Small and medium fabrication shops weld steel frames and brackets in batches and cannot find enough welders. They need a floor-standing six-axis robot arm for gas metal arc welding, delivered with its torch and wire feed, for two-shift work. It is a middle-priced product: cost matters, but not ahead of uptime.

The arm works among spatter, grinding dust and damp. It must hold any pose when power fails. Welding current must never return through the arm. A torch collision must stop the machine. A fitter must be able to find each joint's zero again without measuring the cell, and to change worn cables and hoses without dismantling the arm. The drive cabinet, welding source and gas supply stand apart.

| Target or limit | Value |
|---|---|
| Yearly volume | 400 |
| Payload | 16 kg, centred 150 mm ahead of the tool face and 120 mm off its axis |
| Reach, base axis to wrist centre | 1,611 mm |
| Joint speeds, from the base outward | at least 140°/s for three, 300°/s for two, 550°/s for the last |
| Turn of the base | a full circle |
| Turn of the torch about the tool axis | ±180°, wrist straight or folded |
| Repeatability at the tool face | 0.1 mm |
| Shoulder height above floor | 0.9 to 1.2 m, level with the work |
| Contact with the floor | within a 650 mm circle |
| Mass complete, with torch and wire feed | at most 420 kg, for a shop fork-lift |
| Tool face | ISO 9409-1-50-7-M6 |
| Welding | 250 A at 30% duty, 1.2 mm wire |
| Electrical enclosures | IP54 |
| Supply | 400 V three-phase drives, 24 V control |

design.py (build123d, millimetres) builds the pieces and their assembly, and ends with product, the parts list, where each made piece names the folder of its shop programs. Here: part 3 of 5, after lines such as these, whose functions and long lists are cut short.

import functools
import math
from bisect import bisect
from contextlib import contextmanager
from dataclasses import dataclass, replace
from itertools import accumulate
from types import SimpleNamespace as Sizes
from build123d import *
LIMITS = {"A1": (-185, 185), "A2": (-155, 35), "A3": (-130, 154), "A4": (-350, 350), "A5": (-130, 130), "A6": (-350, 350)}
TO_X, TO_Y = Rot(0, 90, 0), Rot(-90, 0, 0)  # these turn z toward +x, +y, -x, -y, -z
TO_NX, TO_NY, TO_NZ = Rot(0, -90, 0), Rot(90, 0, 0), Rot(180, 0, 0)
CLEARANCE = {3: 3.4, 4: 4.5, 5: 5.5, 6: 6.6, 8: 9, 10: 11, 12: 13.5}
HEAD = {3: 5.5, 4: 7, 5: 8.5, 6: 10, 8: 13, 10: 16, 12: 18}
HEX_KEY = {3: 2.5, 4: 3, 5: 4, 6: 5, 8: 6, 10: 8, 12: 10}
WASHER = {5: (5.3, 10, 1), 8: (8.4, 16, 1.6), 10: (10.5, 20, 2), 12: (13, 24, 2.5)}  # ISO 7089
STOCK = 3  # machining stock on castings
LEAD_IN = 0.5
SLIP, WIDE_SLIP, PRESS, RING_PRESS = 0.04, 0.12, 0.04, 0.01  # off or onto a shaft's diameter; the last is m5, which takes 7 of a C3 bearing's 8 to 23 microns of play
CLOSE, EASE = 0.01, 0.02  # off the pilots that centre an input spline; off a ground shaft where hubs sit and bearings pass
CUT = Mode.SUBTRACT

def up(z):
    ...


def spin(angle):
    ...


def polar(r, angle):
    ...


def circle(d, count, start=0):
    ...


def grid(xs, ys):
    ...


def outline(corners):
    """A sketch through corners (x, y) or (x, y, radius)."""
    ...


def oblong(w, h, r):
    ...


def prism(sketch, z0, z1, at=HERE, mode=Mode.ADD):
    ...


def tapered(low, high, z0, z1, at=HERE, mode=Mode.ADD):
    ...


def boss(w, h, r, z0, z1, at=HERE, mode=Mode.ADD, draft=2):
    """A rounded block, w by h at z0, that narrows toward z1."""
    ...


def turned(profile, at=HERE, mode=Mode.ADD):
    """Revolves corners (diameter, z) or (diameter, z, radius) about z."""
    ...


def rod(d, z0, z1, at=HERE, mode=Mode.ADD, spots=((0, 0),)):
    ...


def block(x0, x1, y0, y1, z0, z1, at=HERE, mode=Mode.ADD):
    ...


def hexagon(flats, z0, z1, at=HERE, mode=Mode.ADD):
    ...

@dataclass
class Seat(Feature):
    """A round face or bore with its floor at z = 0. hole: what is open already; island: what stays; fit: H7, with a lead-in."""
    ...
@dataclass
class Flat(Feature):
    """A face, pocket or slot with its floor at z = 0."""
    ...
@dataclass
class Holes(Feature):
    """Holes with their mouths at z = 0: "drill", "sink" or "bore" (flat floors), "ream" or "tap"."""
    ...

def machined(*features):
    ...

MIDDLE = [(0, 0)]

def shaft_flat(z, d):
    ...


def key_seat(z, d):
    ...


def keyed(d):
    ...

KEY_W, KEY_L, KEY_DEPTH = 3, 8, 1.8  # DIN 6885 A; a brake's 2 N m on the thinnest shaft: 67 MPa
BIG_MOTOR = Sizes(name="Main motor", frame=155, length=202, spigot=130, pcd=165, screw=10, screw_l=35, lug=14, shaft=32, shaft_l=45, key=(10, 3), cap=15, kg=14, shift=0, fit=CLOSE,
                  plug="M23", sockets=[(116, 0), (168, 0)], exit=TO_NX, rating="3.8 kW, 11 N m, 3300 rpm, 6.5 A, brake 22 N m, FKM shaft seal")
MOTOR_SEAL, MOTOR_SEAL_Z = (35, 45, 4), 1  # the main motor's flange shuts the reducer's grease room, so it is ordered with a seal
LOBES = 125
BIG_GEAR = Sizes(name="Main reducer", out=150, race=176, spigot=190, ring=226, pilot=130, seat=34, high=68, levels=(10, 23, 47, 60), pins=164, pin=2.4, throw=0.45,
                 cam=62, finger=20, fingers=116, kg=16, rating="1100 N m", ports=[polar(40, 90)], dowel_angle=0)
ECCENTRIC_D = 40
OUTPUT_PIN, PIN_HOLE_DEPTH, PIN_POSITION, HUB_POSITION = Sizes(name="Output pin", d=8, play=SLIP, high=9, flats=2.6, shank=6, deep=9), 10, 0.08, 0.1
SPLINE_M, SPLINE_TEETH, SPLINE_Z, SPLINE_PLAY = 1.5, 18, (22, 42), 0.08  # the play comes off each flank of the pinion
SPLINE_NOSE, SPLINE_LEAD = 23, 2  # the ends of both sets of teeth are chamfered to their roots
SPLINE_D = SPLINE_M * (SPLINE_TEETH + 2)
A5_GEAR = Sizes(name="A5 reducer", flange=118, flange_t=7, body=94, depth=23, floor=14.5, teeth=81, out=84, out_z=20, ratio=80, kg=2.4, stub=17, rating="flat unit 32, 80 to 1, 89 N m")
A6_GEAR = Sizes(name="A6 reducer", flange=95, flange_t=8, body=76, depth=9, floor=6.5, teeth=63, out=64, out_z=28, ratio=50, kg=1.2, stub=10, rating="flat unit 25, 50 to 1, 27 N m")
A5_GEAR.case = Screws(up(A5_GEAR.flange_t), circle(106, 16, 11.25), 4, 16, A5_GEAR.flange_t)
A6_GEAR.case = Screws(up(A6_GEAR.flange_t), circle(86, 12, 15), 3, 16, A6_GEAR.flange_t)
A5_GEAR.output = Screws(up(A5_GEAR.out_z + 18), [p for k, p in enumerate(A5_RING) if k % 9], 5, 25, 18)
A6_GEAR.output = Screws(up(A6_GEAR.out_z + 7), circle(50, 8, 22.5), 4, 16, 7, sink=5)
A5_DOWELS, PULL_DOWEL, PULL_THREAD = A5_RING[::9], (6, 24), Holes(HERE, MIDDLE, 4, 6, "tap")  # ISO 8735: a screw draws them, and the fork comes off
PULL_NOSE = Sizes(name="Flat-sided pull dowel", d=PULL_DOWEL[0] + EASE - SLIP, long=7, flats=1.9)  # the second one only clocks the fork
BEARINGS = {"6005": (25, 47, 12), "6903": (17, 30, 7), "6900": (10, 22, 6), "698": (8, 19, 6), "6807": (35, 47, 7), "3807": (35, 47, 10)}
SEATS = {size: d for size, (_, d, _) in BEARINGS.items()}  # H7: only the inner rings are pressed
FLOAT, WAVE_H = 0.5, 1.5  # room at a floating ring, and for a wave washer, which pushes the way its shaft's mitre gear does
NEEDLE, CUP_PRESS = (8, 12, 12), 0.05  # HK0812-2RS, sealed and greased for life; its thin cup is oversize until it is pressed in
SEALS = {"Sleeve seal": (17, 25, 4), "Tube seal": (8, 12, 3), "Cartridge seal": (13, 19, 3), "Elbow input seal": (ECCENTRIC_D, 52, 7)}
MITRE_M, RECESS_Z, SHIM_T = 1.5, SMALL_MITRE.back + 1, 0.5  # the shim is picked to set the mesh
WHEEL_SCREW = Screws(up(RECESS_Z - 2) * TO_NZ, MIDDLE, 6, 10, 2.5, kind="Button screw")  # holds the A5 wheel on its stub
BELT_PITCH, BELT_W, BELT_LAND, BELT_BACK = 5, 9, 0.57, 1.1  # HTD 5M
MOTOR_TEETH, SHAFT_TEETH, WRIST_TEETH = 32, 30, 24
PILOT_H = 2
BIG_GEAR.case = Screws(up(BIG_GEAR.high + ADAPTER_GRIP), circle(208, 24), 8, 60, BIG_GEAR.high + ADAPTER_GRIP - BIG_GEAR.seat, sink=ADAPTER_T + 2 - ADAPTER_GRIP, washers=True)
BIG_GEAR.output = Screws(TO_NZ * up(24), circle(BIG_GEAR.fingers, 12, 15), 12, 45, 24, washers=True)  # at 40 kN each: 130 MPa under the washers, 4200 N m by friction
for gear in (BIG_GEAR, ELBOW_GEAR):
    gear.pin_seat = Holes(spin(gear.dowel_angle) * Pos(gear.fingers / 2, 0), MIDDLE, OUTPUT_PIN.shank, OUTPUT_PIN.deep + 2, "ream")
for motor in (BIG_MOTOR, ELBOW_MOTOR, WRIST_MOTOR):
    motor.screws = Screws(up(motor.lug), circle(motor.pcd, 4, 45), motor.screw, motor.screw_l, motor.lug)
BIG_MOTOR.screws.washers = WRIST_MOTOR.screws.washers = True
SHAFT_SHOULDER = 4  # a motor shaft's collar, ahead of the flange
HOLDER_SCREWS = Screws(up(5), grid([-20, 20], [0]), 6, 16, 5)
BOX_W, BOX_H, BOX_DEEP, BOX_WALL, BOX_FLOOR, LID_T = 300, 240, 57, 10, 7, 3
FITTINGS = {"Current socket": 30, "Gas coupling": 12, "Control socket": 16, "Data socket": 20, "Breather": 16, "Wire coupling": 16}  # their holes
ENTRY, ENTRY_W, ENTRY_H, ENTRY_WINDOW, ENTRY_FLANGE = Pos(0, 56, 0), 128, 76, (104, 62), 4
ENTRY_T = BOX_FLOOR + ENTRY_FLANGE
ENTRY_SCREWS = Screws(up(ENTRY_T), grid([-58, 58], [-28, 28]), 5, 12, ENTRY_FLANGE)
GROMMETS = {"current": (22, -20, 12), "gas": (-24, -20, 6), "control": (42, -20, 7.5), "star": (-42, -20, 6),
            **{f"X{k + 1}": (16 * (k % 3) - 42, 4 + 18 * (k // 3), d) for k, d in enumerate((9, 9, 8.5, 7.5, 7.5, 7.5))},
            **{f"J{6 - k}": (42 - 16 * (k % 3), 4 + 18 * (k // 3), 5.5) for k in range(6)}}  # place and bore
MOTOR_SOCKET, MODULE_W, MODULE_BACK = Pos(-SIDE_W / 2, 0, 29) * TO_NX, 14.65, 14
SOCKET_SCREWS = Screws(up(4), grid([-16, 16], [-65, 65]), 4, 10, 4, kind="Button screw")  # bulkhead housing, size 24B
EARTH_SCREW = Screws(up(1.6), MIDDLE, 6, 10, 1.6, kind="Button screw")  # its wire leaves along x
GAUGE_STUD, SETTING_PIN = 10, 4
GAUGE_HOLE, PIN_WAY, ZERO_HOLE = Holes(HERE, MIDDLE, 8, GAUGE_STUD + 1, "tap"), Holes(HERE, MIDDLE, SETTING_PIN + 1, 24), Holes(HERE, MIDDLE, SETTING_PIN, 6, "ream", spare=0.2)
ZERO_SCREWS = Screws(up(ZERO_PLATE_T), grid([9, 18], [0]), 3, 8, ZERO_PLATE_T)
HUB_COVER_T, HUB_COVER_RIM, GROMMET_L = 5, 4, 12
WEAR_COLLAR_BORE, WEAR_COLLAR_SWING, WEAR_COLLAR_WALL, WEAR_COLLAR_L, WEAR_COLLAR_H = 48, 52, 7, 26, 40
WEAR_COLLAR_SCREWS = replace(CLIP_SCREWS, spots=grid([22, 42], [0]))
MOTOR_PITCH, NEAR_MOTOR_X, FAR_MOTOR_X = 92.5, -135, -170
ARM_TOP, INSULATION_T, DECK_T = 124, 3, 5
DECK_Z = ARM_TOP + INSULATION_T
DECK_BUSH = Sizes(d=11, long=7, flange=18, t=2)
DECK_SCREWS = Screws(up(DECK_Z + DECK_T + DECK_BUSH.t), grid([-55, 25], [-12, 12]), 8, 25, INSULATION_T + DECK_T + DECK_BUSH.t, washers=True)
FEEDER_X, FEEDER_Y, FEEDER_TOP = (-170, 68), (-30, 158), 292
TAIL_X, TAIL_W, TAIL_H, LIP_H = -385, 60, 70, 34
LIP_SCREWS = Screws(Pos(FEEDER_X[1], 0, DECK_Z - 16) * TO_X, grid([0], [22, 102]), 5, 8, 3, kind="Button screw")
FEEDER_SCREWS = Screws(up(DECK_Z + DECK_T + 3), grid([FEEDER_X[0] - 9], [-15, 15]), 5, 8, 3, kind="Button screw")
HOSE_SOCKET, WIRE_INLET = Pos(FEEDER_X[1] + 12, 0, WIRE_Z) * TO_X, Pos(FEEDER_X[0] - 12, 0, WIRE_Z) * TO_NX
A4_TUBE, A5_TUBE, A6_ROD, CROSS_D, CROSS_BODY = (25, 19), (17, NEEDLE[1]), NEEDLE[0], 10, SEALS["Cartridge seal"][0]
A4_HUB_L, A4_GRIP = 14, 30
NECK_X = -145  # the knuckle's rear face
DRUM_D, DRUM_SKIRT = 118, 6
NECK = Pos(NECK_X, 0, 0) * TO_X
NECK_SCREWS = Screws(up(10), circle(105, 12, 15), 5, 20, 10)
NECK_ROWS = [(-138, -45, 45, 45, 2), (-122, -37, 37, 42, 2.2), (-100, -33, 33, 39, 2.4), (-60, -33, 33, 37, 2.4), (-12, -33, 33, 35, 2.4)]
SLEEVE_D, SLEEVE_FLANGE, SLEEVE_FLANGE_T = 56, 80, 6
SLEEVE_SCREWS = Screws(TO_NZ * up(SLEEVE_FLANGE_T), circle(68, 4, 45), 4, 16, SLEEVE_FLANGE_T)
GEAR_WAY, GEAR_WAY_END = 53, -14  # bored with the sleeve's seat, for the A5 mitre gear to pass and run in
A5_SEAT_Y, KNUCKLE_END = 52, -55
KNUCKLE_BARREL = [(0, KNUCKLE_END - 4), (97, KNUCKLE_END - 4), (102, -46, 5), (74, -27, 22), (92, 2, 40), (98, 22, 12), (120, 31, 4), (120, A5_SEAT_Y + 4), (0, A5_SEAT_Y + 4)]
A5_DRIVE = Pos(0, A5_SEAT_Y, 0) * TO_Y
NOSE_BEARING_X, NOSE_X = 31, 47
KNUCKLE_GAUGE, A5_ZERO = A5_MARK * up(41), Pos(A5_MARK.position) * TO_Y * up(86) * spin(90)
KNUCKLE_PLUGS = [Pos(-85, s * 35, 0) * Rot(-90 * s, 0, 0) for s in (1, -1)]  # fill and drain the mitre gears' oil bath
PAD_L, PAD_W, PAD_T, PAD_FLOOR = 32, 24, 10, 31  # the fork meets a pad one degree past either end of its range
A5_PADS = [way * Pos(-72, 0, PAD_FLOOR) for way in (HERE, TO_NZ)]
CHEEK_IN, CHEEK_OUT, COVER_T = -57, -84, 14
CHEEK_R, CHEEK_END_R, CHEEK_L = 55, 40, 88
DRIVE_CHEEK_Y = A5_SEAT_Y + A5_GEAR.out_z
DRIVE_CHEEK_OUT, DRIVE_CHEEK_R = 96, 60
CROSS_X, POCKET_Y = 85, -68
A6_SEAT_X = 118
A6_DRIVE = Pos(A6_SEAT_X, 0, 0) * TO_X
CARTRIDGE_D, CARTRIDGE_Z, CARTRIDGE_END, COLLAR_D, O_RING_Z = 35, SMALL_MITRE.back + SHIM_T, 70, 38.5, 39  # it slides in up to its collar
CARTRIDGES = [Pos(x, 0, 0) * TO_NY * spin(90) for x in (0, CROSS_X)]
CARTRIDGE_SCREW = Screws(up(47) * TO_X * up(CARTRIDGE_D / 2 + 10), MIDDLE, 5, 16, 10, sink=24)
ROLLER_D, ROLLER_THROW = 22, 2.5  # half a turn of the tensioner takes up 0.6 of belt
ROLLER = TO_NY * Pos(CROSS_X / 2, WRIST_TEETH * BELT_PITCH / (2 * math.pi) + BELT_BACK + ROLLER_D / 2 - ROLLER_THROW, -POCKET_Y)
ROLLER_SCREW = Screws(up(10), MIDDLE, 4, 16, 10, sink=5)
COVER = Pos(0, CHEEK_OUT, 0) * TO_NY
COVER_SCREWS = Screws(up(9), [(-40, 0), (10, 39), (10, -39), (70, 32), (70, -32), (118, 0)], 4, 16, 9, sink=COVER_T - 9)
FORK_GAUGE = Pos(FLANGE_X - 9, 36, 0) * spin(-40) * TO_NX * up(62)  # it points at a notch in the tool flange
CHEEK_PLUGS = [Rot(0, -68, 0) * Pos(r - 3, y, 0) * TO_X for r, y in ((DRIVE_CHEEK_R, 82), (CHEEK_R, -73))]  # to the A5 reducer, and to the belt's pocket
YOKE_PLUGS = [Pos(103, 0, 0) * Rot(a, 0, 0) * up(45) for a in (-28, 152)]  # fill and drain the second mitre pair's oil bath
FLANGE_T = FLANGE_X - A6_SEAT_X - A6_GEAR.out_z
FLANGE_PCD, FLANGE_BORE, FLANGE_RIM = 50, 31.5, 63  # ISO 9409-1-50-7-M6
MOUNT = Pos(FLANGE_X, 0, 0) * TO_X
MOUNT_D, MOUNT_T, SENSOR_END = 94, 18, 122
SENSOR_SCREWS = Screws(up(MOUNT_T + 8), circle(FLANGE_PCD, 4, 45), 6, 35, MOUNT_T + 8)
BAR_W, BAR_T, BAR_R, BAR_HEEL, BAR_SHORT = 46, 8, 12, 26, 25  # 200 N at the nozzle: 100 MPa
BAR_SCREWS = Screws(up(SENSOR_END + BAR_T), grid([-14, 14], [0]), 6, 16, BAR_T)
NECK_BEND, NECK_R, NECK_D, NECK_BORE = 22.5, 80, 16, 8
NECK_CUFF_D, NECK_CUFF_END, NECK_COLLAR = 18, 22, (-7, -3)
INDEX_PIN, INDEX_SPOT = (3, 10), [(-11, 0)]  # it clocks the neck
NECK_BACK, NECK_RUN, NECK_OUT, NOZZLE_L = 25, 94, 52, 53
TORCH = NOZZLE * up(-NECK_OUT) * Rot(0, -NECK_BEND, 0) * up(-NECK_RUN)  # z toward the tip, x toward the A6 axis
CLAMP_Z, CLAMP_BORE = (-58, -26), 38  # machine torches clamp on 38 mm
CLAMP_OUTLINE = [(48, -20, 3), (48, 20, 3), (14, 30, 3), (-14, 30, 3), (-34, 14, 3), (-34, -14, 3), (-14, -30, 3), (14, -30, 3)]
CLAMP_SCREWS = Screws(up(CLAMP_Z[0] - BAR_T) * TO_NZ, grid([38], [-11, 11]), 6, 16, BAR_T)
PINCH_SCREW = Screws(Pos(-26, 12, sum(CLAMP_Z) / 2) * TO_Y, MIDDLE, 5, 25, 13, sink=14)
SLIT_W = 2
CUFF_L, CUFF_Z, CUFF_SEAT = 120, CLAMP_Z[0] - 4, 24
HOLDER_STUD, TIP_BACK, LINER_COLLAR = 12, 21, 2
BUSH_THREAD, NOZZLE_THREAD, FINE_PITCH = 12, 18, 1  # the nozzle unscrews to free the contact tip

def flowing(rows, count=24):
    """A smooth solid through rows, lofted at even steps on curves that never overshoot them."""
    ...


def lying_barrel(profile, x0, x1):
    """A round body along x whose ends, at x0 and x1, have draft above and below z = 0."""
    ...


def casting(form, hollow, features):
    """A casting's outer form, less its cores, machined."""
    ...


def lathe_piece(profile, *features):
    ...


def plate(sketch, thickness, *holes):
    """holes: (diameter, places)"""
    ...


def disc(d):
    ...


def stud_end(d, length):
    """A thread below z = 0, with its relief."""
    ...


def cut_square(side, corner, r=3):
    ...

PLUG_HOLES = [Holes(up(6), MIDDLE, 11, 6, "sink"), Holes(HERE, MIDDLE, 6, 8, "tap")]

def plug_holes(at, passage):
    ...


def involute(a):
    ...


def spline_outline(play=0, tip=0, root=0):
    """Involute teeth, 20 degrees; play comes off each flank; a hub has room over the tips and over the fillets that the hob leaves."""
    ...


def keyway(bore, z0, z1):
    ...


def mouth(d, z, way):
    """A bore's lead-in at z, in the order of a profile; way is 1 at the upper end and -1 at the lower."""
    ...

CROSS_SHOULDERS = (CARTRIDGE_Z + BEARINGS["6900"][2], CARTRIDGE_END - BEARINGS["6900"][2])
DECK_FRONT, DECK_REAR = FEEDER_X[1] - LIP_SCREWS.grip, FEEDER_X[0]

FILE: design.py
@functools.cache
def knuckle_form():
    with BuildPart() as knuckle:
        add(lying_barrel(KNUCKLE_BARREL, KNUCKLE_END - STOCK, A5_SEAT_Y + STOCK).moved(spin(90)))
        add(flowing(NECK_ROWS, 12))
        add(lying_barrel([(0, NECK_X - 5), (DRUM_D, NECK_X - 5), (DRUM_D, NECK_X + 15), (0, NECK_X + 15)], NECK_X - STOCK, NECK_X + NECK_SCREWS.grip + STOCK))
        add(lying_barrel([(0, 20), (38, 20), (29, NOSE_X + 5), (0, NOSE_X + 5)], 22, NOSE_X + STOCK))
        prism(oblong(46, 21, 10.5), -11, 0, KNUCKLE_GAUGE * Pos(-12.5, 0, 0))
    return knuckle.part


NECK_CORE = GEAR_WAY - 2 * STOCK


@functools.cache
def knuckle_hollow():
    with BuildPart() as core:
        turned([(0, NECK_X - 30), (NECK_CORE, NECK_X - 30), (NECK_CORE, -8, 6), (0, -8)], TO_X)
        floor, bore = A5_SEAT_Y - A5_GEAR.depth + STOCK, A5_GEAR.body - 2 * STOCK
        turned([(0, -18), (55, -18, 10), (55, floor), (bore, floor, 3), (bore, A5_SEAT_Y + 30), (0, A5_SEAT_Y + 30)], TO_Y)
    return core.part


KNUCKLE_CUTS = [
    Seat(A5_DRIVE, 124, STOCK, hole=52), Seat(A5_DRIVE * up(-A5_GEAR.depth - 0.5), A5_GEAR.body, A5_GEAR.depth + 0.5, hole=52, fit=True), A5_GEAR.case.tapped.on(A5_DRIVE),
    Seat(TO_NY * up(-KNUCKLE_END), 110, STOCK), Seat(TO_NY * up(16), CARTRIDGE_D, -KNUCKLE_END - 16, fit=True), *CARTRIDGE_SCREW.on(CARTRIDGES[0]).through,
    Seat(NECK * TO_NZ, 130, STOCK, hole=NECK_CORE - 2), Seat(NECK * up(30) * TO_NZ, SLEEVE_D, 30, hole=NECK_CORE - 2, fit=True), Holes(NECK * TO_NZ, NECK_SCREWS.spots, 5.5, 11),
    Holes(NECK * TO_NZ, MIDDLE, GEAR_WAY, GEAR_WAY_END - NECK_X, "bore"), SLEEVE_SCREWS.tapped.on(NECK),
    Seat(TO_X * up(NOSE_X), 34, STOCK), Holes(TO_X * up(NOSE_X), MIDDLE, 15, 22), Seat(TO_X * up(NOSE_BEARING_X), SEATS["698"], NOSE_X - NOSE_BEARING_X, fit=True),
    *[f.on(at) for at in KNUCKLE_PLUGS for f in (PLUG_HOLES[0], replace(PLUG_HOLES[1], depth=14))], *[Flat(at, PAD_L + 1, PAD_W + 1, 5, STOCK) for at in A5_PADS],
]
NECK_FACE = Seat(NECK * NECK_SCREWS.at, DRUM_D + 6, 6, island=94)
KNUCKLE_JIG = [replace(GAUGE_HOLE, depth=14).on(KNUCKLE_GAUGE)]


def make_knuckle():
    return casting(knuckle_form(), knuckle_hollow(), [*KNUCKLE_CUTS, NECK_FACE, *KNUCKLE_JIG])


CAP_L = NOSE_X - NOSE_BEARING_X - BEARINGS["698"][2]
CAP_PROFILE = [(18, 0), (19 + PRESS, 1), (19 + PRESS, CAP_L), (0, CAP_L), (0, 4), (15, 4), (15, 0)]


def make_bearing_cap():
    return lathe_piece(CAP_PROFILE)


def cheek_outline(r0, r1, length):
    lean = math.degrees(math.acos((r0 - r1) / length))
    (ax, ay), (bx, by) = polar(r0, lean), polar(r1, lean)
    with BuildSketch() as sketch:
        with BuildLine():
            ThreePointArc((ax, ay), (-r0, 0), (ax, -ay))
            Line((ax, -ay), (length + bx, -by))
            ThreePointArc((length + bx, -by), (length + r1, 0), (length + bx, by))
            Line((length + bx, by), (ax, ay))
        make_face()
    return sketch.sketch


@functools.cache
def fork_form():
    with BuildPart() as fork:
        prism(outline([(-70, -70), (108, -70), (108, 52, 12), (62, DRIVE_CHEEK_OUT, 55), (-70, DRIVE_CHEEK_OUT)]), -70, 70)
        prism(cheek_outline(DRIVE_CHEEK_R, 36, 125), -100, 66, TO_NY, Mode.INTERSECT)
        fillet([e for e in fork.edges() if e.center().Y > -60 and not (abs((e % 0.5).Y) > 0.999 and e.center().X < 50)], 9)
        prism(cheek_outline(CHEEK_R + 10, CHEEK_END_R + 10, CHEEK_L), -CHEEK_IN, 100, TO_NY, CUT)
        prism(cheek_outline(CHEEK_R, CHEEK_END_R, CHEEK_L), -CHEEK_IN, STOCK - CHEEK_OUT, TO_NY)
        turned([(0, 70), (70, 70), (A6_GEAR.flange, 92, 20), (A6_GEAR.flange, A6_SEAT_X + STOCK), (0, A6_SEAT_X + STOCK)], TO_X)
        inner = DRIVE_CHEEK_Y + 2
        turned([(0, CHEEK_IN), (124, CHEEK_IN), (124, -52), (112, -44), (112, -5, 30), (128, 17, 10), (168, 27, 6), (168, 54, 10), (126, inner, 10), (0, inner)], TO_Y * spin(90), CUT)
        stop = LIMITS["A5"][1] + 1
        reach = (PAD_FLOOR + PAD_T) / math.sin(math.radians(stop))  # the faces that meet the pads
        x, z = polar(130, 180 - stop)
        prism(outline([(reach, 0), (reach + x, z), (-80, z), (-80, -z), (reach + x, -z)]), -46, -CHEEK_IN, TO_NY, CUT)
        rod(A5_GEAR.out + 2, DRIVE_CHEEK_Y - 2, inner + 1, TO_Y)
        turned([(0, DRIVE_CHEEK_Y - 2), (48, DRIVE_CHEEK_Y - 2), (46, DRIVE_CHEEK_Y + 15, 3), (0, DRIVE_CHEEK_Y + 15)], TO_Y, CUT)  # grease room
        boss(36, 7, 3.5, 1, -2.5, Rot(0, 10, 0) * Pos(40, CHEEK_IN - 7, CHEEK_R), CUT, draft=10)  # a cast slot in the belt cheek's edge
        prism(oblong(20, 32, 10), -12, 0, FORK_GAUGE * Pos(0, -6, 0))
    return fork.part


POCKET = TO_NY * up(-POCKET_Y)
FORK_CUTS = [
    Flat(COVER * Pos(36, 0, 0), 220, 140, 32, STOCK), Flat(POCKET * Pos(CROSS_X / 2, 0, 0), CROSS_X + 50, 50, 25, POCKET_Y - CHEEK_OUT),
    Seat(ROLLER, ROLLER_D + 2 * ROLLER_THROW + 2, POCKET_Y - CHEEK_OUT), ROLLER_SCREW.tapped.on(ROLLER),
    Seat(POCKET * up(-7 - FLOAT), SEATS["6807"], 7 + FLOAT, fit=True), Seat(POCKET * up(-12), 43, 5 - FLOAT), COVER_SCREWS.tapped.on(COVER),
    Seat(CARTRIDGES[1] * up(-KNUCKLE_END), COLLAR_D + 1, KNUCKLE_END - POCKET_Y), Seat(CARTRIDGES[1] * up(8), CARTRIDGE_D, -KNUCKLE_END - 8, fit=True), *CARTRIDGE_SCREW.on(CARTRIDGES[1]).through,
    Seat(A5_DRIVE * A5_GEAR.output.at, 83, 6, island=61), Holes(A5_DRIVE * A5_GEAR.output.at, A5_GEAR.output.spots, 5.5, 21), Holes(A5_DRIVE * A5_GEAR.output.at, A5_DOWELS, PULL_DOWEL[0], 21, "ream"),
    Seat(A6_DRIVE, 100, STOCK), Seat(A6_DRIVE * up(-A6_GEAR.depth - 0.5), A6_GEAR.body, A6_GEAR.depth + 0.5, fit=True), Seat(A6_DRIVE * up(-25), 36, 24.5 - A6_GEAR.depth), A6_GEAR.case.tapped.on(A6_DRIVE),
    Flat(Pos(44, DRIVE_CHEEK_Y - 10.5, 0) * TO_NX, 108, 21, 10.5, 88),
    Flat(A5_ZERO * Pos(7, -8), 38, 32, 4, 10), Flat(Pos(CROSS_X + 3, -42, 31), 22, 28, 4, 13),  # recesses for the zero plate, and round the lock screw
]
FORK_JIG = [replace(GAUGE_HOLE, depth=15).on(FORK_GAUGE), PIN_WAY.on(A5_ZERO), ZERO_SCREWS.tapped.on(A5_ZERO)]
CHEEK_PORTS = [f for at in CHEEK_PLUGS for f in plug_holes(at, 36)]
YOKE_PORTS = [f for at in YOKE_PLUGS for f in plug_holes(at, 29)]


def make_wrist_fork():
    return casting(fork_form(), None, FORK_CUTS + CHEEK_PORTS + YOKE_PORTS + FORK_JIG)


def side_cover_form():
    with BuildPart() as cover:
        tapered(cheek_outline(CHEEK_R, CHEEK_END_R, CHEEK_L), cheek_outline(CHEEK_R - 1, CHEEK_END_R - 1, CHEEK_L), -STOCK, COVER_T)
        fillet(cover.edges().group_by(Axis.Z)[-1], 7)
        boss(CROSS_X + 50, 50, 25, -STOCK, COVER_T - 4, Pos(CROSS_X / 2, 0, 0), CUT, draft=5)
        fillet([e for e in cover.edges() if abs(e.center().Z - COVER_T + 4) < 0.01], 3)
    return cover.part


SIDE_COVER_CUTS = [Flat(Pos(36, 0, 0) * TO_NZ, 220, 140, 32, STOCK), *COVER_SCREWS.through]


def make_side_cover():
    return casting(side_cover_form(), None, SIDE_COVER_CUTS)


CARTRIDGE_SEAL_Z, CARTRIDGE_WAVE_Z, CHEEK_BEARING_Z = CARTRIDGE_Z + 11, CROSS_SHOULDERS[1] - WAVE_H, -POCKET_Y - BEARINGS["6807"][2]
CARTRIDGE_PROFILE = [(CARTRIDGE_D - 1, CARTRIDGE_Z), (CARTRIDGE_D - SLIP, CARTRIDGE_Z + 1.5),
                     (CARTRIDGE_D - SLIP, O_RING_Z - 1), (32.6, O_RING_Z - 1), (32.6, O_RING_Z + 1), (CARTRIDGE_D - SLIP, O_RING_Z + 1),  # O-ring 32 x 1.5
                     (CARTRIDGE_D - SLIP, -KNUCKLE_END), (COLLAR_D, -KNUCKLE_END), (COLLAR_D, CHEEK_BEARING_Z),
                     (CARTRIDGE_D + RING_PRESS, CHEEK_BEARING_Z), (CARTRIDGE_D + RING_PRESS, CARTRIDGE_END - 1), (CARTRIDGE_D - 1, CARTRIDGE_END),
                     *mouth(SEATS["6900"], CARTRIDGE_END, 1), (SEATS["6900"], CARTRIDGE_WAVE_Z), (16, CARTRIDGE_WAVE_Z), (16, CARTRIDGE_SEAL_Z),
                     (SEALS["Cartridge seal"][1], CARTRIDGE_SEAL_Z), (SEALS["Cartridge seal"][1], CARTRIDGE_Z + 6), (SEATS["6900"], CARTRIDGE_Z + 6), *mouth(SEATS["6900"], CARTRIDGE_Z, -1)]

CARTRIDGE_HOLE = replace(CARTRIDGE_SCREW.tapped, depth=12)


def make_bearing_cartridge():
    return lathe_piece(CARTRIDGE_PROFILE, CARTRIDGE_HOLE)


FLANGE_PROFILE = [(0, -PILOT_H), (29, -PILOT_H), (30 - SLIP, 0.5 - PILOT_H), (30 - SLIP, 0), (75, 0), (76, 0.5), (76, 6), (FLANGE_RIM, 6), (FLANGE_RIM, FLANGE_T - 0.5), (FLANGE_RIM - 1, FLANGE_T),
                  *mouth(FLANGE_BORE, FLANGE_T, 1), (FLANGE_BORE, 6), (0, 6)]
FLANGE_PIN = circle(FLANGE_PCD, 8)[:1]
FLANGE_CUTS = [*A6_GEAR.output.on(up(-A6_GEAR.out_z)).through, Holes(up(FLANGE_T), circle(FLANGE_PCD, 8)[1:], 6, FLANGE_T + 2, "tap"), Holes(up(FLANGE_T), FLANGE_PIN, 6, 6, "ream"),
               Flat(Pos(0, 38, -0.5), SETTING_PIN, 11, SETTING_PIN / 2, 6.5)]


def make_tool_flange():
    return lathe_piece(FLANGE_PROFILE, *FLANGE_CUTS)


# ---------------------------------------------------------------- torch
MOUNT_PROFILE = [(0, -4), (FLANGE_BORE - 1, -4), (FLANGE_BORE - SLIP, -3.5), (FLANGE_BORE - SLIP, 0), (MOUNT_D - 2, 0), (MOUNT_D, 1), (MOUNT_D, MOUNT_T - 0.5), (MOUNT_D - 1, MOUNT_T),
                 *mouth(32, MOUNT_T, 1), (32, MOUNT_T - 4), (0, MOUNT_T - 4)]
MOUNT_CUTS = [Holes(TO_NZ, SENSOR_SCREWS.spots, 6.6, MOUNT_T + 0.5), Holes(TO_NZ, FLANGE_PIN, 6.05, 7, "ream")]


def make_sensor_adapter():
    return lathe_piece(MOUNT_PROFILE, *MOUNT_CUTS)


BAR_TORCH = (MOUNT * up(SENSOR_END)).inverse() * TORCH  # the torch, seen from the bracket
BAR_TIP = [(BAR_TORCH * Pos(BAR_SHORT, 0, CLAMP_Z[0] - t)).position for t in (BAR_T, 0)]
BAR_KNEE = [p.X + (p.Z - t) / math.tan(math.radians(NECK_BEND)) for p, t in zip(BAR_TIP, (0, BAR_T))]


def make_torch_bracket():
    side = outline([(BAR_HEEL, 0), (BAR_HEEL, BAR_T), (BAR_KNEE[1], BAR_T, BAR_R), (BAR_TIP[1].X, BAR_TIP[1].Z), (BAR_TIP[0].X, BAR_TIP[0].Z), (BAR_KNEE[0], 0, BAR_R + BAR_T)])
    with BuildPart() as bracket:
        prism(side, -BAR_W / 2, BAR_W / 2, TO_NY)
        machined(*BAR_SCREWS.on(up(-SENSOR_END)).through, *CLAMP_SCREWS.on(BAR_TORCH).through)
    return bracket.part


CLAMP_CUTS = [Seat(up(CLAMP_Z[1] + 0.5) * TO_NZ, CLAMP_BORE, CLAMP_Z[1] - CLAMP_Z[0] + 0.5, fit=True), CLAMP_SCREWS.tapped, *replace(PINCH_SCREW, grip=12).through, PINCH_SCREW.tapped]


def make_torch_clamp():
    with BuildPart() as clamp:
        prism(outline(CLAMP_OUTLINE), *CLAMP_Z)
        machined(*CLAMP_CUTS)
        block(-40, 0, -SLIT_W / 2, SLIT_W / 2, *CLAMP_Z, mode=CUT)
    return clamp.part


INSULATOR_PROFILE = [(42, CUFF_Z), (42, CLAMP_Z[0]), (CLAMP_BORE, CLAMP_Z[0]), (CLAMP_BORE, CLAMP_Z[1] - 1.5), (35, CLAMP_Z[1]),
                     (35, -22), (31.2, -22), (31.2, CLAMP_Z[1]), *mouth(28, CLAMP_Z[1], 1), (28, CUFF_Z)]  # its lip reaches into the nut's cover, so that nothing live lies open
NUT_THREAD, NUT_PITCH, NUT_CORE = 30, 1.5, 28.4
NECK_FLOOR = -NECK_BACK - LINER_COLLAR - 0.3  # the neck seats on its collar, which passes the current
TORCH_BODY_PROFILE = [(11, CUFF_Z - 30), (12, CUFF_Z - 28), (12, CUFF_Z - 20), (CUFF_SEAT - 2, CUFF_Z - 20), (CUFF_SEAT + 0.1, CUFF_Z - 18),  # nipple for the hose
                      (CUFF_SEAT + 0.1, CUFF_Z), (27, CUFF_Z), (28.1, CUFF_Z + 1), (28.1, CLAMP_Z[1]), (31, CLAMP_Z[1]), (31, -22), (27.5, -22), (27.5, -19),
                      (NUT_THREAD, -19), (NUT_THREAD, -8), (NUT_THREAD - 2, -7), *mouth(NECK_D + 0.1, -7, 1), (NECK_D + 0.1, NECK_FLOOR), (8, NECK_FLOOR), (8, CUFF_Z - 30)]
TORCH_KNURLS = [(CUFF_SEAT + 0.1, CUFF_Z - 16, CUFF_Z - 7), (28.1, CUFF_Z + 6, CLAMP_Z[1] - 8)]  # they hold cuff and sleeve when these are warm
INDEX_HOLE = Holes(up(NECK_COLLAR[0]), INDEX_SPOT, INDEX_PIN[0], INDEX_PIN[1] - 3.5, "ream")
NECK_NUT_PROFILE = [(33, -21), (34.1, -20), (34.1, -1), (33, 0), (NECK_CUFF_D + 0.5, 0), (NECK_CUFF_D + 0.5, NECK_COLLAR[1]), (NUT_CORE, NECK_COLLAR[1]), (NUT_CORE, -6), (NUT_THREAD, -6), (NUT_THREAD, -21)]
NUT_KNURL = (34.1, -17, -8)
NUT_COVER_PROFILE = [(38, -25), (39, -24), (39, -1), (30, 5), (NECK_CUFF_D + 0.5, 5), (NECK_CUFF_D + 0.5, 0), (34, 0), (34, -20), (35.4, -21), (35.4, -25)]
TIP_HOLDER_PROFILE = [*stud_end(10, HOLDER_STUD)[1:], (15, 0), (15, 3), (10.5, 3), (10.5, 5), (BUSH_THREAD, 5), (BUSH_THREAD, 14), (10, 15), (10, 28), (6, 28), (6, 19), (5, 19), (5, -HOLDER_STUD)]
GAS_HOLES = Holes(up(17) * TO_X * up(5), MIDDLE, 2, 10.5)  # they also take a pin to tighten the holder
NOZZLE_PROFILE = [(21, 0), (21, 38), (18, NOZZLE_L), (15, NOZZLE_L), (15, 15), (17, 15), (17, 13), (NOZZLE_THREAD, 13), (NOZZLE_THREAD, 3), (19, 3), (19, 0)]
CUFF_PROFILE = [(32, 0), (44, 28), (44, 88), (42, 90), (42, CUFF_L - 2), (40, CUFF_L), (35, CUFF_L), (35, 32), (CUFF_SEAT, 32), (CUFF_SEAT, 0)]


def make_insulating_sleeve():
    return lathe_piece(INSULATOR_PROFILE)


def make_torch_body():
    return lathe_piece(TORCH_BODY_PROFILE, INDEX_HOLE)


def make_neck_nut():
    return lathe_piece(NECK_NUT_PROFILE)


def make_nut_cover():
    return lathe_piece(NUT_COVER_PROFILE)


def make_tip_holder():
    return lathe_piece(TIP_HOLDER_PROFILE, GAS_HOLES)


def make_gas_nozzle():
    return lathe_piece(NOZZLE_PROFILE)


def make_hose_cuff():
    return lathe_piece(CUFF_PROFILE)


# ---------------------------------------------------------------- bought parts
def ring(bore, d, z0, z1):
    return lathe_piece([(bore, z0), (d, z0), (d, z1), (bore, z1)])


def shank(d, length):
    return [(0, -length), (0.8 * d, -length), (d, 0.1 * d - length), (d, 0)]


def cap_screw(d, length):
    with BuildPart() as screw:
        turned([*shank(d, length), (HEAD[d], 0), (HEAD[d], 0.9 * d), (0.9 * HEAD[d], d), (0, d)])
        hexagon(HEX_KEY[d], 0.45 * d, d, mode=CUT)
    return screw.part


def button_screw(d, length):
    head = {3: 5.7, 4: 7.6, 5: 9.5, 6: 10.5}[d]
    with BuildPart() as screw:
        turned([*shank(d, length), (head, 0), (head, 0.55 * d, 0.45 * d), (0, 0.55 * d)])
        hexagon(0.65 * d, 0.15 * d, d, mode=CUT)
    return screw.part


def set_screw(d, length):
    with BuildPart() as screw:
        turned([*shank(d, length), (0, 0)])
        hexagon(d / 2, -d / 2, 0, mode=CUT)
    return screw.part


def m20_head(high):
    hexagon(30, 0, high)
    turned([(0, 0), (30, 0), (35, 2), (35, high - 2), (30, high), (0, high)], mode=Mode.INTERSECT)


def foot_bolt(length):
    with BuildPart() as bolt:
        m20_head(12.5)
        turned([*shank(20, length), (0, 0)])
    return bolt.part


def make_foot_nut():
    with BuildPart() as nut:
        m20_head(18)
        Hole(10)
    return nut.part


def make_earth_lock_washer():
    with BuildSketch() as star:
        Circle(5.5)
        with PolarLocations(5.5, 12):
            Rectangle(2.4, 0.6, mode=CUT)
    return plate(star.sketch, EARTH_SCREW.grip, (6.4, MIDDLE))


def dowel(d, length):
    return lathe_piece([(0, 0), (0.8 * d, 0), (d, 0.1 * d), (d, length - 0.1 * d), (0.8 * d, length), (0, length)])


def cut_flats(p, z0, z1):
    """Four flats leave two lands, across the line to the round pin or the spigot."""
    for angle in (30, 150, 210, 330):
        block(p.flats, p.d, -p.d, p.d, z0, z1, spin(angle), CUT)


def make_pull_dowel(flats=False):
    """Its tapped end lies at z = 0; a flat lets the air out of a blind hole."""
    d, length = PULL_DOWEL
    with BuildPart() as pin:
        add(dowel(d + RING_PRESS, length).moved(TO_NZ))
        block(d / 2 - 0.15, d, -d, d, -length, 0, mode=CUT)
        machined(PULL_THREAD)
        if flats:
            root = PULL_NOSE.long - length
            turned([(PULL_NOSE.d, -length), (d + 1, -length), (d + 1, root), (PULL_NOSE.d, root)], mode=CUT)
            cut_flats(PULL_NOSE, -length, root)
    return pin.part


def locating_pin(p, flats=False):
    with BuildPart() as pin:
        turned([(0, -p.deep), (p.shank - 1, -p.deep), (p.shank + 0.02, 1.5 - p.deep), (p.shank + 0.02, 0), (p.d - p.play, 0), (p.d - p.play, p.high - 3), (p.d - 3, p.high), (0, p.high)])
        if flats:
            cut_flats(p, 0, p.high)
    return pin.part


def circlip(c):
    """As it sits in its groove; it thins toward its lugs."""
    inner, across = c.groove / 2, (c.gap + c.wide) / 2
    with BuildPart() as clip:
        with BuildSketch():
            with Locations((0, 0.2 * c.back)):
                Circle(inner + 0.8 * c.back)
            with Locations((-across, -0.6 * inner), (across, -0.6 * inner)):
                Rectangle(c.wide, inner + c.lug, align=(Align.CENTER, Align.MAX))
            Circle(inner + c.lug, mode=Mode.INTERSECT)
            Circle(inner, mode=CUT)
            Rectangle(c.gap, inner + 2 * c.lug, align=(Align.CENTER, Align.MAX), mode=CUT)
            down = math.sqrt((inner + c.lug - c.eye) ** 2 - across ** 2)
            with Locations((-across, -down), (across, -down)):
                Circle(c.eye / 2, mode=CUT)
        extrude(amount=c.t)
    return clip.part


def washer(d):
    bore, outside, thickness = WASHER[d]
    return ring(bore, outside, 0, thickness)


def make_key():
    return plate(oblong(KEY_L - 0.1, KEY_W - 0.01, KEY_W), KEY_W)


def o_ring(bore, cord):
    with BuildPart() as seal:
        Torus((bore + cord) / 2, cord / 2)
    return seal.part


def wave_washer(bore, outside, thickness):
    wave = (WAVE_H - thickness) / 2
    rims = [Edge.make_spline([(*polar(d / 2, a), wave + polar(wave, 3 * a)[0]) for a in range(0, 360, 10)], periodic=True) for d in (bore, outside)]
    with BuildPart() as spring:
        extrude(Face.make_surface_from_curves(*rims), amount=thickness, dir=(0, 0, 1))
    return spring.part


def make_needle_bearing():
    """The cup with its needles and its two seals."""
    bore, d, wide = NEEDLE
    return lathe_piece([(bore + 0.6, 0), (d + CUP_PRESS, 0, 0.4), (d + CUP_PRESS, wide, 0.4), (bore + 0.6, wide), (bore + 0.03, wide - 1), (bore + 0.03, 1)])


def make_tensioner_bush():
    with BuildPart() as bush:
        rod(15, 0, 15, spots=[(0, ROLLER_THROW)])
        machined(*ROLLER_SCREW.through)
    return bush.part


def make_tensioner_roller():
    return ring(15 + SLIP, ROLLER_D, 5, 15)


def make_oil_plug():
    with BuildPart() as plug:
        turned([*shank(6, 6), (10, 0), (10, 2.5, 0.5), (0, 2.5)])
        hexagon(3, -1, 3, mode=CUT)
    return plug.part


def make_standoff():
    with BuildPart() as post:
        hexagon(5.5, -30, 0)
        rod(3, -35, -30)
        rod(3, -7, 0, mode=CUT)
    return post.part


def buffer_stud(b):
    return lathe_piece([*shank(b.thread, b.stud), (b.d, 0), (b.d, 2), (0, 2)])


def buffer(b):
    return lathe_piece([(0, 2), (b.d, 2), (b.d, b.high, b.d / 10), (0, b.high)])


def make_a5_pad():
    return plate(oblong(PAD_L, PAD_W, 5), PAD_T)


def bearing_ring(size, inner):
    bore, d, wide = BEARINGS[size]
    split_d, race = bore + 0.32 * (d - bore), d - 0.3 * (d - bore)
    track = [(split_d, 0.3 * wide), (split_d - 0.2 * wide, 0.5 * wide), (split_d, 0.7 * wide)]  # balls, cage and seals are one with the outer ring
    if inner:
        return lathe_piece([(bore, 0), (split_d, 0), *track, (split_d, wide), (bore, wide)])
    return lathe_piece([(split_d + 0.1, 0.3), (race, 0.3), (race, 0), (d, 0), (d, wide), (race, wide), (race, wide - 0.3), (split_d + 0.1, wide - 0.3), *[(x + 0.1, z) for x, z in track[::-1]]])


def motor_inside(m):
    """Diameters, and where front wall, stator, brake, rear wall and resolver begin and end."""
    z = [round(f * m.length) for f in (0.08, 0.11, 0.58, 0.61, 0.75, 0.82, 0.93)]
    return Sizes(bore=round(0.72 * m.frame), gap=round(0.42 * m.frame), journal=m.shaft + 3, bearing=2 * m.shaft + 4, z=z)


def motor_socket(m, k):
    """The mouth of the power (0) or resolver (1) socket."""
    z, x = m.sockets[k]
    return Pos(x, m.frame / 2 + (24 if m.cap else 17), z) * m.exit * up(24)


def motor_case(m):
    a, inside = m.frame / 2, motor_inside(m)
    notch = m.screws.spots[0][0] - WASHER[m.screw][1] / 2 - 0.75 - m.shift
    corner = [(a, 0.45 * a, 2), (0.9 * a, notch, 1), (notch, notch, 4), (notch, 0.9 * a, 1), (0.45 * a, a, 2)]
    body = outline([(c * x - s * y, s * x + c * y, r) for c, s in ((1, 0), (0, 1), (-1, 0), (0, -1)) for x, y, r in corner])
    barrel = 26 if m.cap else 20
    with BuildPart() as case:
        prism(body, m.lug, m.length)
        chamfer(case.edges().group_by(Axis.Z)[-1], 0.8)
        for z in (round(0.5 * m.length), inside.z[4]):  # seams of brake housing and rear cover
            prism(body, z, z + 1, mode=CUT)
            prism(body.scale(1 - 1.5 / a), z, z + 1)
        for angle in range(0, 360, 90):  # the rear cover's screws, in pockets beside the corner grooves
            pocket = spin(angle) * Pos(0.93 * a, (0.45 * a + notch) / 2, inside.z[4] + 1)
            rod(0.17 * a, 0, 0.14 * a, pocket, CUT)
            rod(0.09 * a, -2, 0.05 * a, pocket * Pos(-0.035 * a, 0, 0))
        prism(cut_square(m.frame + 0.5, 0.1 * m.frame), 0, m.lug)
        turned([(0, -3), (m.spigot - 1, -3), (m.spigot - m.fit, LEAD_IN - 3), (m.spigot - m.fit, 0), (0, 0)])
        if m.cap:
            turned([(0, m.length), (38, m.length), (36, m.length + m.cap, 2), (0, m.length + m.cap)])
        for k, (z, x) in enumerate(m.sockets):
            prism(oblong(barrel + 2, barrel + 2, 3), a - 3, a + 3, Pos(x, 0, z) * TO_Y)
            rod(barrel - 2, a, motor_socket(m, k).position.Y, Pos(x, 0, z) * TO_Y)
            turned([(0, -24 - barrel / 2), (barrel, -24 - barrel / 2, 7), (barrel, -8), (barrel - 3, -8), (barrel - 3, 0), (barrel - 6, 0), (barrel - 6, -1), (0, -1)], motor_socket(m, k))
        rod(inside.bore, inside.z[0], inside.z[4], mode=CUT)
        rod(inside.bore, inside.z[5], m.length - 4, mode=CUT)
        rod(inside.bearing, 2, inside.z[5], mode=CUT)
        rod(inside.journal + 0.1, -3, 2, mode=CUT)
        if m is BIG_MOTOR:
            rod(MOTOR_SEAL[1], MOTOR_SEAL_Z - MOTOR_SEAL[2], MOTOR_SEAL_Z, mode=CUT)
        hole = CLEARANCE[m.screw]
        for x, y in m.screws.spots:
            prism(oblong(hole + 2 * m.shift, hole, hole) if m.shift else disc(hole), 0, m.lug, Pos(x, y), CUT)
    return case.part


def motor_stator(m):
    i = motor_inside(m)
    z0, z1, gap = i.z[1], i.z[2], i.gap + 1.5
    return lathe_piece([(gap + 4, z0, 2), (i.bore - 5, z0, 2), (i.bore - 5, z0 + 12), (i.bore, z0 + 12), (i.bore, z1 - 12), (i.bore - 5, z1 - 12), (i.bore - 5, z1, 2), (gap + 4, z1, 2),
                        (gap + 4, z1 - 12), (gap, z1 - 12), (gap, z0 + 12), (gap + 4, z0 + 12)])


def motor_brake(m):
    i = motor_inside(m)
    return lathe_piece([(i.journal + 2, i.z[3]), (i.bore - 12, i.z[3]), (i.bore - 12, i.z[3] + 7), (i.bore - 2, i.z[3] + 7), (i.bore - 2, i.z[4]), (i.journal + 2, i.z[4])])


def motor_resolver(m):
    i = motor_inside(m)
    return ring(i.journal + 1, i.bearing + 10, i.z[5], i.z[6])


def motor_bearing(m):
    i = motor_inside(m)
    return ring(i.journal + 0.06, i.bearing, 0, 10)


def motor_rotor(m):
    i = motor_inside(m)
    with BuildPart() as rotor:
        turned([(0, -m.shaft_l), (m.shaft - 1, -m.shaft_l), (m.shaft - m.fit, 0.5 - m.shaft_l), (m.shaft - m.fit, -SHAFT_SHOULDER), (i.journal, -SHAFT_SHOULDER), (i.journal, i.z[1] + 12), (i.gap, i.z[1] + 12),
                (i.gap, i.z[2] - 12), (i.journal, i.z[2] - 12), (i.journal, i.z[6]), (0, i.z[6])])
        prism(oblong(m.shaft_l - 9, m.key[0] - SLIP, m.key[0]), 0, m.shaft / 2 + m.key[1], up(-m.shaft_l / 2 - 1.5) * TO_X)
    return rotor.part


def reducer_case(g):
    seal, front, rear, end = g.levels
    with BuildPart() as case:
        turned([(g.race, 3), (g.spigot - 1, 3), (g.spigot - WIDE_SLIP, 3.5), (g.spigot - WIDE_SLIP, g.seat), (g.ring, g.seat), (g.ring, g.high), (g.pilot - CLOSE, g.high), (g.pilot - CLOSE, g.high + 2.5), (g.pilot - 1, g.high + 3),
                (ECCENTRIC_D + 0.1, g.high + 3), (ECCENTRIC_D + 0.1, end + 1), (g.race - 8, end + 1), (g.race - 8, end), (g.race, end), (g.race, rear), (g.pins, rear), (g.pins, front), (g.race, front)])
        rod(g.pin, front, rear, spots=circle(g.pins, LOBES + 1))
        rod(CLEARANCE[g.case.d], g.seat, g.high, mode=CUT, spots=g.case.spots)
        if g is BIG_GEAR:
            rod(8, end, g.high + 3, mode=CUT, spots=circle(90, 2))  # grease comes in from the motor adapter
        else:
            rod(SEALS["Elbow input seal"][1], g.high + 3 - SEALS["Elbow input seal"][2], g.high + 3, mode=CUT)
    return case.part


def reducer_cage(g):
    seal, front, rear, end = g.levels
    with BuildPart() as cage:
        turned([(0, 0), (g.out - 1, 0), (g.out - SLIP, 0.5), (g.out - SLIP, front), (ECCENTRIC_D + 0.1, front), (ECCENTRIC_D + 0.1, seal - 0.2), (0, seal - 0.2)])
        turned([(ECCENTRIC_D + 0.1, rear), (g.out - SLIP, rear), (g.out - SLIP, end), (ECCENTRIC_D + 0.1, end)])
        rod(g.finger, front, rear, spots=circle(g.fingers, 8))
        rod(g.output.d, 0, g.output.tapped.depth, mode=CUT, spots=g.output.spots)
        rod(OUTPUT_PIN.d, 0, PIN_HOLE_DEPTH, mode=CUT, spots=circle(g.fingers, 2, g.dowel_angle))
        rod(6, 0, end, mode=CUT, spots=g.ports)
    return cage.part


def disc_t(g):
    return (g.levels[2] - g.levels[1] - 1.5) / 2


def reducer_eccentric(g):
    seal, front, rear, end = g.levels
    with BuildPart() as shaft:
        rod(ECCENTRIC_D, seal, g.high + 3)
        rod(g.cam, front + 0.2, (front + rear) / 2, spots=[(g.throw, 0)])
        rod(g.cam, (front + rear) / 2, rear - 0.2, spots=[(-g.throw, 0)])
        prism(spline_outline(tip=0.2, root=0.8), seal + 3, SPLINE_Z[1], mode=CUT)
        low, top = SPLINE_Z[1] - SPLINE_LEAD, g.high + 3
        turned([(0, low), (SPLINE_NOSE, low), (SPLINE_D + 2, SPLINE_Z[1]), (SPLINE_D + 2, top - 2), (SPLINE_D + 5, top), (0, top)], mode=CUT)
    return shaft.part


def reducer_disc(g):
    def rim(lobe):
        t, n = 2 * math.pi * lobe / LOBES, LOBES + 1
        pin, swing = Vector(math.cos(t), math.sin(t)) * g.pins / 2, Vector(math.cos(n * t), math.sin(n * t)) * g.throw
        return pin - swing - (pin - swing * n).normalized() * (g.pin / 2 + 0.12)

    arcs = [Edge.make_three_point_arc(*[rim(k + f) for f in part]) for k in range(LOBES) for part in ((-0.14, 0, 0.14), (0.14, 0.5, 0.86))]
    return plate(Face(Wire(arcs)), disc_t(g), (g.cam + 0.1, MIDDLE), (g.finger + 2 * g.throw + 0.3, circle(g.fingers, 8)))


def reducer_race(g, inner):
    """One ring of an angular-contact main bearing."""
    wide, low, high = g.levels[1] - g.levels[0], g.race - 7, g.out + 7
    if inner:
        return lathe_piece([(g.out - SLIP, 0), (low, 0), (low, 2), (high, wide - 2), (high, wide), (g.out - SLIP, wide)])
    return lathe_piece([(g.race, 0), (low + 0.2, 0), (low + 0.2, 2.05), (high + 0.2, wide - 1.95), (high + 0.2, wide), (g.race, wide)])


def lip_seal(shaft, d, wide):
    """A radial shaft seal, DIN 3760, before its bore and its shaft squeeze it; the oil is toward +z."""
    mid, wall, back = (shaft + d) / 2, min(3, (d - shaft) / 4), min(2, wide / 3)
    return lathe_piece([(shaft + wall, 0), (d + 0.13 * wall, 0), (d + 0.13 * wall, wide), (d - wall, wide), (d - wall, back), (mid, back), (mid - wall / 3, wide - 0.5),
                        (shaft + wall, wide - 0.5), (shaft - 0.4 * wall, 0.7 * wide)])


def wave_housing(g):
    shaft, top = g.stub + 4 if g.stub else 35, g.out_z - 3
    recess = [(shaft + 0.1, -g.floor), (g.stub + 16, -g.floor), (g.stub + 16, -g.depth)] if g.stub else [(shaft + 0.1, -g.depth)]
    with BuildPart() as housing:
        turned([*recess, (g.body - 1, -g.depth), (g.body - SLIP, 0.5 - g.depth), (g.body - SLIP, 0), (g.flange, 0), (g.flange, g.flange_t), (g.body, g.flange_t), (g.body, top),
                (g.out + 0.1, top), (g.out + 0.1, 7), (g.teeth, 7), (g.teeth, 2.5 - g.floor), (shaft + 0.1, 2.5 - g.floor)])
        rod(CLEARANCE[g.case.d], 0, g.flange_t, mode=CUT, spots=g.case.spots)
    return housing.part


def wave_output(g):
    """The output ring with its flexspline."""
    shaft, cup = g.stub + 4 if g.stub else 35, g.teeth - 0.3
    with BuildPart() as output:
        turned([(0, 7.1), (cup - 2, 7.1), (cup - 2, 3 - g.floor), (cup, 3 - g.floor), (cup, 7.1), (g.out - SLIP, 7.1), (g.out - SLIP, g.out_z - 0.4), (g.out - 1, g.out_z), (0, g.out_z)])
        rod(shaft + 0.1, 7, 13.1 if g.stub else g.out_z, mode=CUT)
        rod(g.output.d, -g.output.tapped.depth, 0, up(g.out_z), CUT, g.output.spots)
        if g is A5_GEAR:
            rod(PULL_DOWEL[0] + EASE, -7, 0, up(g.out_z), CUT, A5_DOWELS)
            rod(5, 7, g.out_z, mode=CUT, spots=circle(34, 2))  # for grease
        if g is A6_GEAR:
            rod(30, -3, 0, up(g.out_z), CUT)
    return output.part


def wave_input(g, mitre=None):
    """The wave generator: on a keyed stub for a mitre gear, or hollow with a hub."""
    cam, back = g.teeth - 2.6, -g.floor - 0.5
    with BuildPart() as shaft:
        if mitre:
            d, key = g.stub + 4, back - mitre.back + mitre.screw_z
            end = key - KEY_L / 2 - 0.5
            turned([(0, end), (g.stub - 0.01, end), (g.stub - 0.01, back), (d, back), (d, 2.7 - g.floor), (cam, 2.7 - g.floor), (cam, 11 - g.floor), (d, 11 - g.floor), (d, 13), (0, 13)])
            add(make_key().moved(key_seat(key, g.stub).at))
            if mitre.recess:
                rod(WHEEL_SCREW.d, end, end + WHEEL_SCREW.tapped.depth, mode=CUT)
            else:
                machined(shaft_flat(key, g.stub))
        else:
            end, bore = back - A4_HUB_L, A4_TUBE[0] + 0.02
            turned([(bore, end), (42, end), (42, back), (35, back), (35, 2.7 - g.floor), (cam, 2.7 - g.floor), (cam, 13 - g.floor), (35, 13 - g.floor), (35, g.out_z - 1),
                    (A4_TUBE[1] + 1, g.out_z - 1), (A4_TUBE[1] + 1, end + A4_GRIP), (bore, end + A4_GRIP)])
            keyway(keyed(A4_TUBE[0]), end, back)
            rod(5, 0, 22, up(end + A4_HUB_L / 2) * TO_NY, CUT)
    return shaft.part


def mitre_gear(g):
    """A straight mitre gear with its apex at the origin and a tooth gap toward +x."""
    r, half = MITRE_M * g.teeth / 2, math.sqrt(0.5)
    cone = r / half
    base, small = cone * math.cos(math.radians(20)), 1 - g.face / cone

    def flank(depth, side, size):
        rho = cone + depth * MITRE_M
        angle = (math.pi * MITRE_M / 4 + 0.06) / cone - involute(math.radians(20)) + involute(math.acos(min(base / rho, 1)))
        u = (rho * math.cos(angle) - cone) * half
        return Vector(r + u, side * rho * math.sin(angle), r - u) * size

    def gap(size):
        left, right = [[flank(depth, side, size) for depth in (-1.25, 0, 1.2)] for side in (1, -1)]
        return Wire([Edge.make_three_point_arc(*left), Edge.make_line(left[2], right[2]), Edge.make_three_point_arc(*right[::-1]), Edge.make_line(right[0], left[0])])

    tip, root = (2 * (r + half * MITRE_M), r - half * MITRE_M), (2 * (r - 2), r + 2)
    front = root[1] * small
    recess = [(g.bore, RECESS_Z), (g.recess, RECESS_Z), (g.recess, front)] if g.recess else [(g.bore, front)]
    with BuildPart() as gear:
        turned([(root[0] * small, front), (tip[0] * small, tip[1] * small), tip, root, (g.hub, root[1]), (g.hub, g.back - 1), (g.collar, g.back - 1), (g.collar, g.back), (g.bore, g.back), *recess])
        with PolarLocations(0, g.teeth):
            add(Solid.make_loft([gap(small - 0.06), gap(1.06)], ruled=True), mode=CUT)
        keyway(keyed(g.bore), 0, g.back)
        rod(g.screw, 0, g.hub, up(g.screw_z) * TO_Y, CUT)
    return gear.part


def belt_run(n1, n2, centres):
    """Pitch radii, lean and length of a run, and the angle of a tooth on each pulley."""
    r1, r2 = n1 * BELT_PITCH / (2 * math.pi), n2 * BELT_PITCH / (2 * math.pi)
    lean = math.asin((r1 - r2) / centres)
    run = centres * math.cos(lean)
    angles = [math.degrees(math.pi / 2 - lean + BELT_PITCH / 2 / r1), math.degrees(math.pi / 2 - lean - (BELT_PITCH / 2 - run) % BELT_PITCH / r2)]
    return Sizes(r1=r1, r2=r2, lean=lean, run=run, centres=centres, angles=angles, teeth=round(2 * run / BELT_PITCH + (n1 + n2) / 2))


MOTOR_BELT, WRIST_BELT = belt_run(SHAFT_TEETH, MOTOR_TEETH, MOTOR_PITCH), belt_run(WRIST_TEETH, WRIST_TEETH, CROSS_X)


def toothed_belt(b):
    def spot(s, h):
        sin, cos, wrap = math.sin(b.lean), math.cos(b.lean), b.r2 * (math.pi - 2 * b.lean)
        if s < b.run:
            return (b.r1 + h) * sin + s * cos, (b.r1 + h) * cos - s * sin
        if s < b.run + wrap:
            t = math.pi / 2 - b.lean - (s - b.run) / b.r2
            return b.centres + (b.r2 + h) * math.cos(t), (b.r2 + h) * math.sin(t)
        s -= b.run + wrap
        if s < b.run:
            return b.centres + (b.r2 + h) * sin - s * cos, -(b.r2 + h) * cos - s * sin
        t = b.lean - math.pi / 2 - (s - b.run) / b.r1
        return (b.r1 + h) * math.cos(t), (b.r1 + h) * math.sin(t)

    tooth = [(-1.5, 0), (-1.25, 1.2), (-0.5, 1.95), (0.5, 1.95), (1.25, 1.2), (1.5, 0)]
    (ax, ay), (bx, by) = spot(0, BELT_BACK), spot(b.run, BELT_BACK)
    with BuildPart() as belt:
        with BuildSketch():
            with BuildLine():
                Line((ax, ay), (bx, by))
                ThreePointArc((bx, by), (b.centres + b.r2 + BELT_BACK, 0), (bx, -by))
                Line((bx, -by), (ax, -ay))
                ThreePointArc((ax, -ay), (-b.r1 - BELT_BACK, 0), (ax, ay))
            make_face()
            Polygon(*[spot((k + 0.5) * BELT_PITCH + u, -BELT_LAND - h) for k in range(b.teeth) for u, h in tooth], align=None, mode=CUT)
        extrude(amount=BELT_W / 2, both=True)
    return belt.part

def conduit_holder(bore, high):
    with BuildPart() as holder:
        prism(oblong(58, 26, 6), 0, HOLDER_SCREWS.grip)
        block(-9, 9, -10, 10, 0, high)
        turned([(0, -10), (bore + 12, -10, 3), (bore + 12, 10, 3), (0, 10)], up(high) * TO_X)
        rod(bore, -10, 10, up(high) * TO_X, CUT)
        rod(CLEARANCE[6], 0, HOLDER_SCREWS.grip, mode=CUT, spots=HOLDER_SCREWS.spots)
    return holder.part


def make_conduit_collar():
    half, r, (_, (reach, _)) = WEAR_COLLAR_L / 2, WEAR_COLLAR_BORE / 2, WEAR_COLLAR_SCREWS.spots
    with BuildPart() as collar:
        for side in (0, 180):
            end = up(WEAR_COLLAR_H) * Rot(side, 0, 0) * Pos(0, WEAR_COLLAR_SWING / 2, 0)
            with BuildSketch(Plane(end * TO_NY)) as section:  # bell-mouthed inside, a barrel outside
                with BuildLine():
                    ThreePointArc((-half, r + 2), (0, r), (half, r + 2))
                    Line((half, r + 2), (half, r + 4))
                    ThreePointArc((half, r + 4), (0, r + WEAR_COLLAR_WALL), (-half, r + 4))
                    Line((-half, r + 4), (-half, r + 2))
                make_face()
            extrude(amount=WEAR_COLLAR_SWING)
            revolve(section.sketch, (end * TO_NX).z_axis, 180)
        prism(oblong(reach + 18, 28, 6).moved(Pos(reach / 2, 0)), 0, WEAR_COLLAR_SCREWS.grip)  # its foot
        prism(oblong(16, 26, 4), 0, WEAR_COLLAR_H - r - 2)
        machined(*WEAR_COLLAR_SCREWS.through)
    return collar.part


def grommet(c):
    outside = c.port + 2 * c.squeeze
    return lathe_piece([(c.bore, 0), (outside, 0), (outside, GROMMET_L - 3), (c.port - 2, GROMMET_L), (c.bore, GROMMET_L)])


def make_motor_socket():
    with BuildPart() as socket:
        prism(oblong(43.5, 140, 5), 0, SOCKET_SCREWS.grip)
        prism(oblong(43, 120, 5), 0, 28)
        prism(oblong(36, 113, 3), 16, 28, mode=CUT)
        prism(oblong(34, 110, 4), -MODULE_BACK, 0)  # the frame with its six modules
        for y in (-40, 40):
            rod(7, -26, 26, Pos(0, y, 10) * TO_X)  # pins for the locking levers
        rod(CLEARANCE[4], 0, SOCKET_SCREWS.grip, mode=CUT, spots=SOCKET_SCREWS.spots)
    return socket.part


def panel_socket(d, bore=0):
    return lathe_piece([(bore, -16), (d, -16), (d, 0), (d + 8, 0), (d + 8, 3), (d + 3, 3), (d + 3, 20), (d - 2, 20), (d - 2, 6), (bore, 6)])


def make_breather():
    d = FITTINGS["Breather"]
    return lathe_piece([(0, -13), (d, -13), (d, 0), (d + 8, 0), (d + 8, 8, 3), (0, 8)])


def make_cable_entry():
    with BuildPart() as frame:
        prism(oblong(ENTRY_W, ENTRY_H, 7), BOX_FLOOR, ENTRY_T)
        prism(oblong(*[side - 1 for side in ENTRY_WINDOW], 6), 0, BOX_FLOOR)
        for x, y, d in GROMMETS.values():
            rod(d, 0, ENTRY_T, Pos(x, y), CUT)
        machined(*ENTRY_SCREWS.through)
    return frame.part


def panel_nut(d):
    with BuildPart() as nut:
        hexagon(d + 5, -3, 0)
        Hole(d / 2)
    return nut.part


FEEDER_LEAD = Pos(FEEDER_X[1] + 14, 124, 228) * TO_X
FEEDER_SUPPLY = [Pos(FEEDER_X[0] - 20, y, 232) * TO_NZ for y in (78, 106, 132)]


def make_insulating_bush():
    b, bore = DECK_BUSH, WASHER[DECK_SCREWS.d][0]
    return lathe_piece([(bore, -b.long), (b.d - 0.3, -b.long), (b.d - 0.3, 0), (b.flange, 0), (b.flange, b.t), (bore, b.t)])


def make_wire_feeder():
    (x0, x1), (y0, y1), z0 = FEEDER_X, FEEDER_Y, DECK_Z + DECK_T
    front = Pos(x1, 0, 0) * TO_X
    with BuildPart() as feeder:
        block(x0 + 6, x1 - 22, y0 - 42, y0 + 40, z0 + 22, FEEDER_TOP - 4)  # hood over the feed rolls
        fillet(feeder.edges(), 30)
        prism(oblong(FEEDER_TOP - z0, y1 - y0, 3), x0, x1, Pos(0, (y0 + y1) / 2, (z0 + FEEDER_TOP) / 2) * TO_X)
        block(DECK_FRONT, x1, y0 + 4, y1 - 4, z0 - LIP_H, z0 + 1)
        block(x1, x1 + 2, 100, y1 - 5, z0 + 16, FEEDER_TOP - 8)  # socket panel
        rod(70, -12, -6, HOSE_SOCKET)
        rod(33, -6, 8, HOSE_SOCKET)  # European central connector, M33 x 2
        rod(8, -13, -8, HOSE_SOCKET, spots=circle(76, 4, 45))
        rod(14, -13, 0, WIRE_INLET)
        for z, d in ((228, 24), (184, 32)):
            prism(oblong(d + 8, d + 8, 3), 0, 5, front * Pos(-z, 124))
            rod(d, 0, 14, front * Pos(-z, 124))
            rod(5, 0, 7, front * Pos(-z, 124), spots=grid([-d / 2, d / 2], [-d / 2, d / 2]))
        rod(12, 0, 34, front * Pos(-258, 84))
        hexagon(17, 0, 9, front * Pos(-258, 84))
        rod(8, 0, 5, front, spots=grid([-276, -153], [107, 146]))
        rod(8, y1, y1 + 3, TO_Y, spots=grid([x0 + 12, x1 - 12], [-z0 - 14, 14 - FEEDER_TOP]))  # the side cover's screws
        for at in FEEDER_SUPPLY:
            prism(oblong(44, 22, 11), -26, 0, at * Pos(11, 0, 0))
        block(x0 - 18, x0 + 1, -25, 25, z0, z0 + FEEDER_SCREWS.grip)
        machined(*LIP_SCREWS.through, *FEEDER_SCREWS.through)
        block(x0 + 8, x1 - 16, y0 + 6, y1 - 6, z0, z0 + 16, mode=CUT)  # it stands on its skirt, 4 clear of the earthed screws
    return feeder.part


CENTRAL_PLUG_L = 26


def make_central_plug():
    with BuildPart() as plug:
        turned([(0, 8), (33, 8), (33, -4), (54, -4), (54, CENTRAL_PLUG_L - 6), (40, CENTRAL_PLUG_L), (CUFF_SEAT + 0.1, CENTRAL_PLUG_L), (CUFF_SEAT + 0.1, CENTRAL_PLUG_L + 30), (0, CENTRAL_PLUG_L + 30)])
        rod(8, -4, CENTRAL_PLUG_L, mode=CUT, spots=circle(58, 10))
    return plug.part
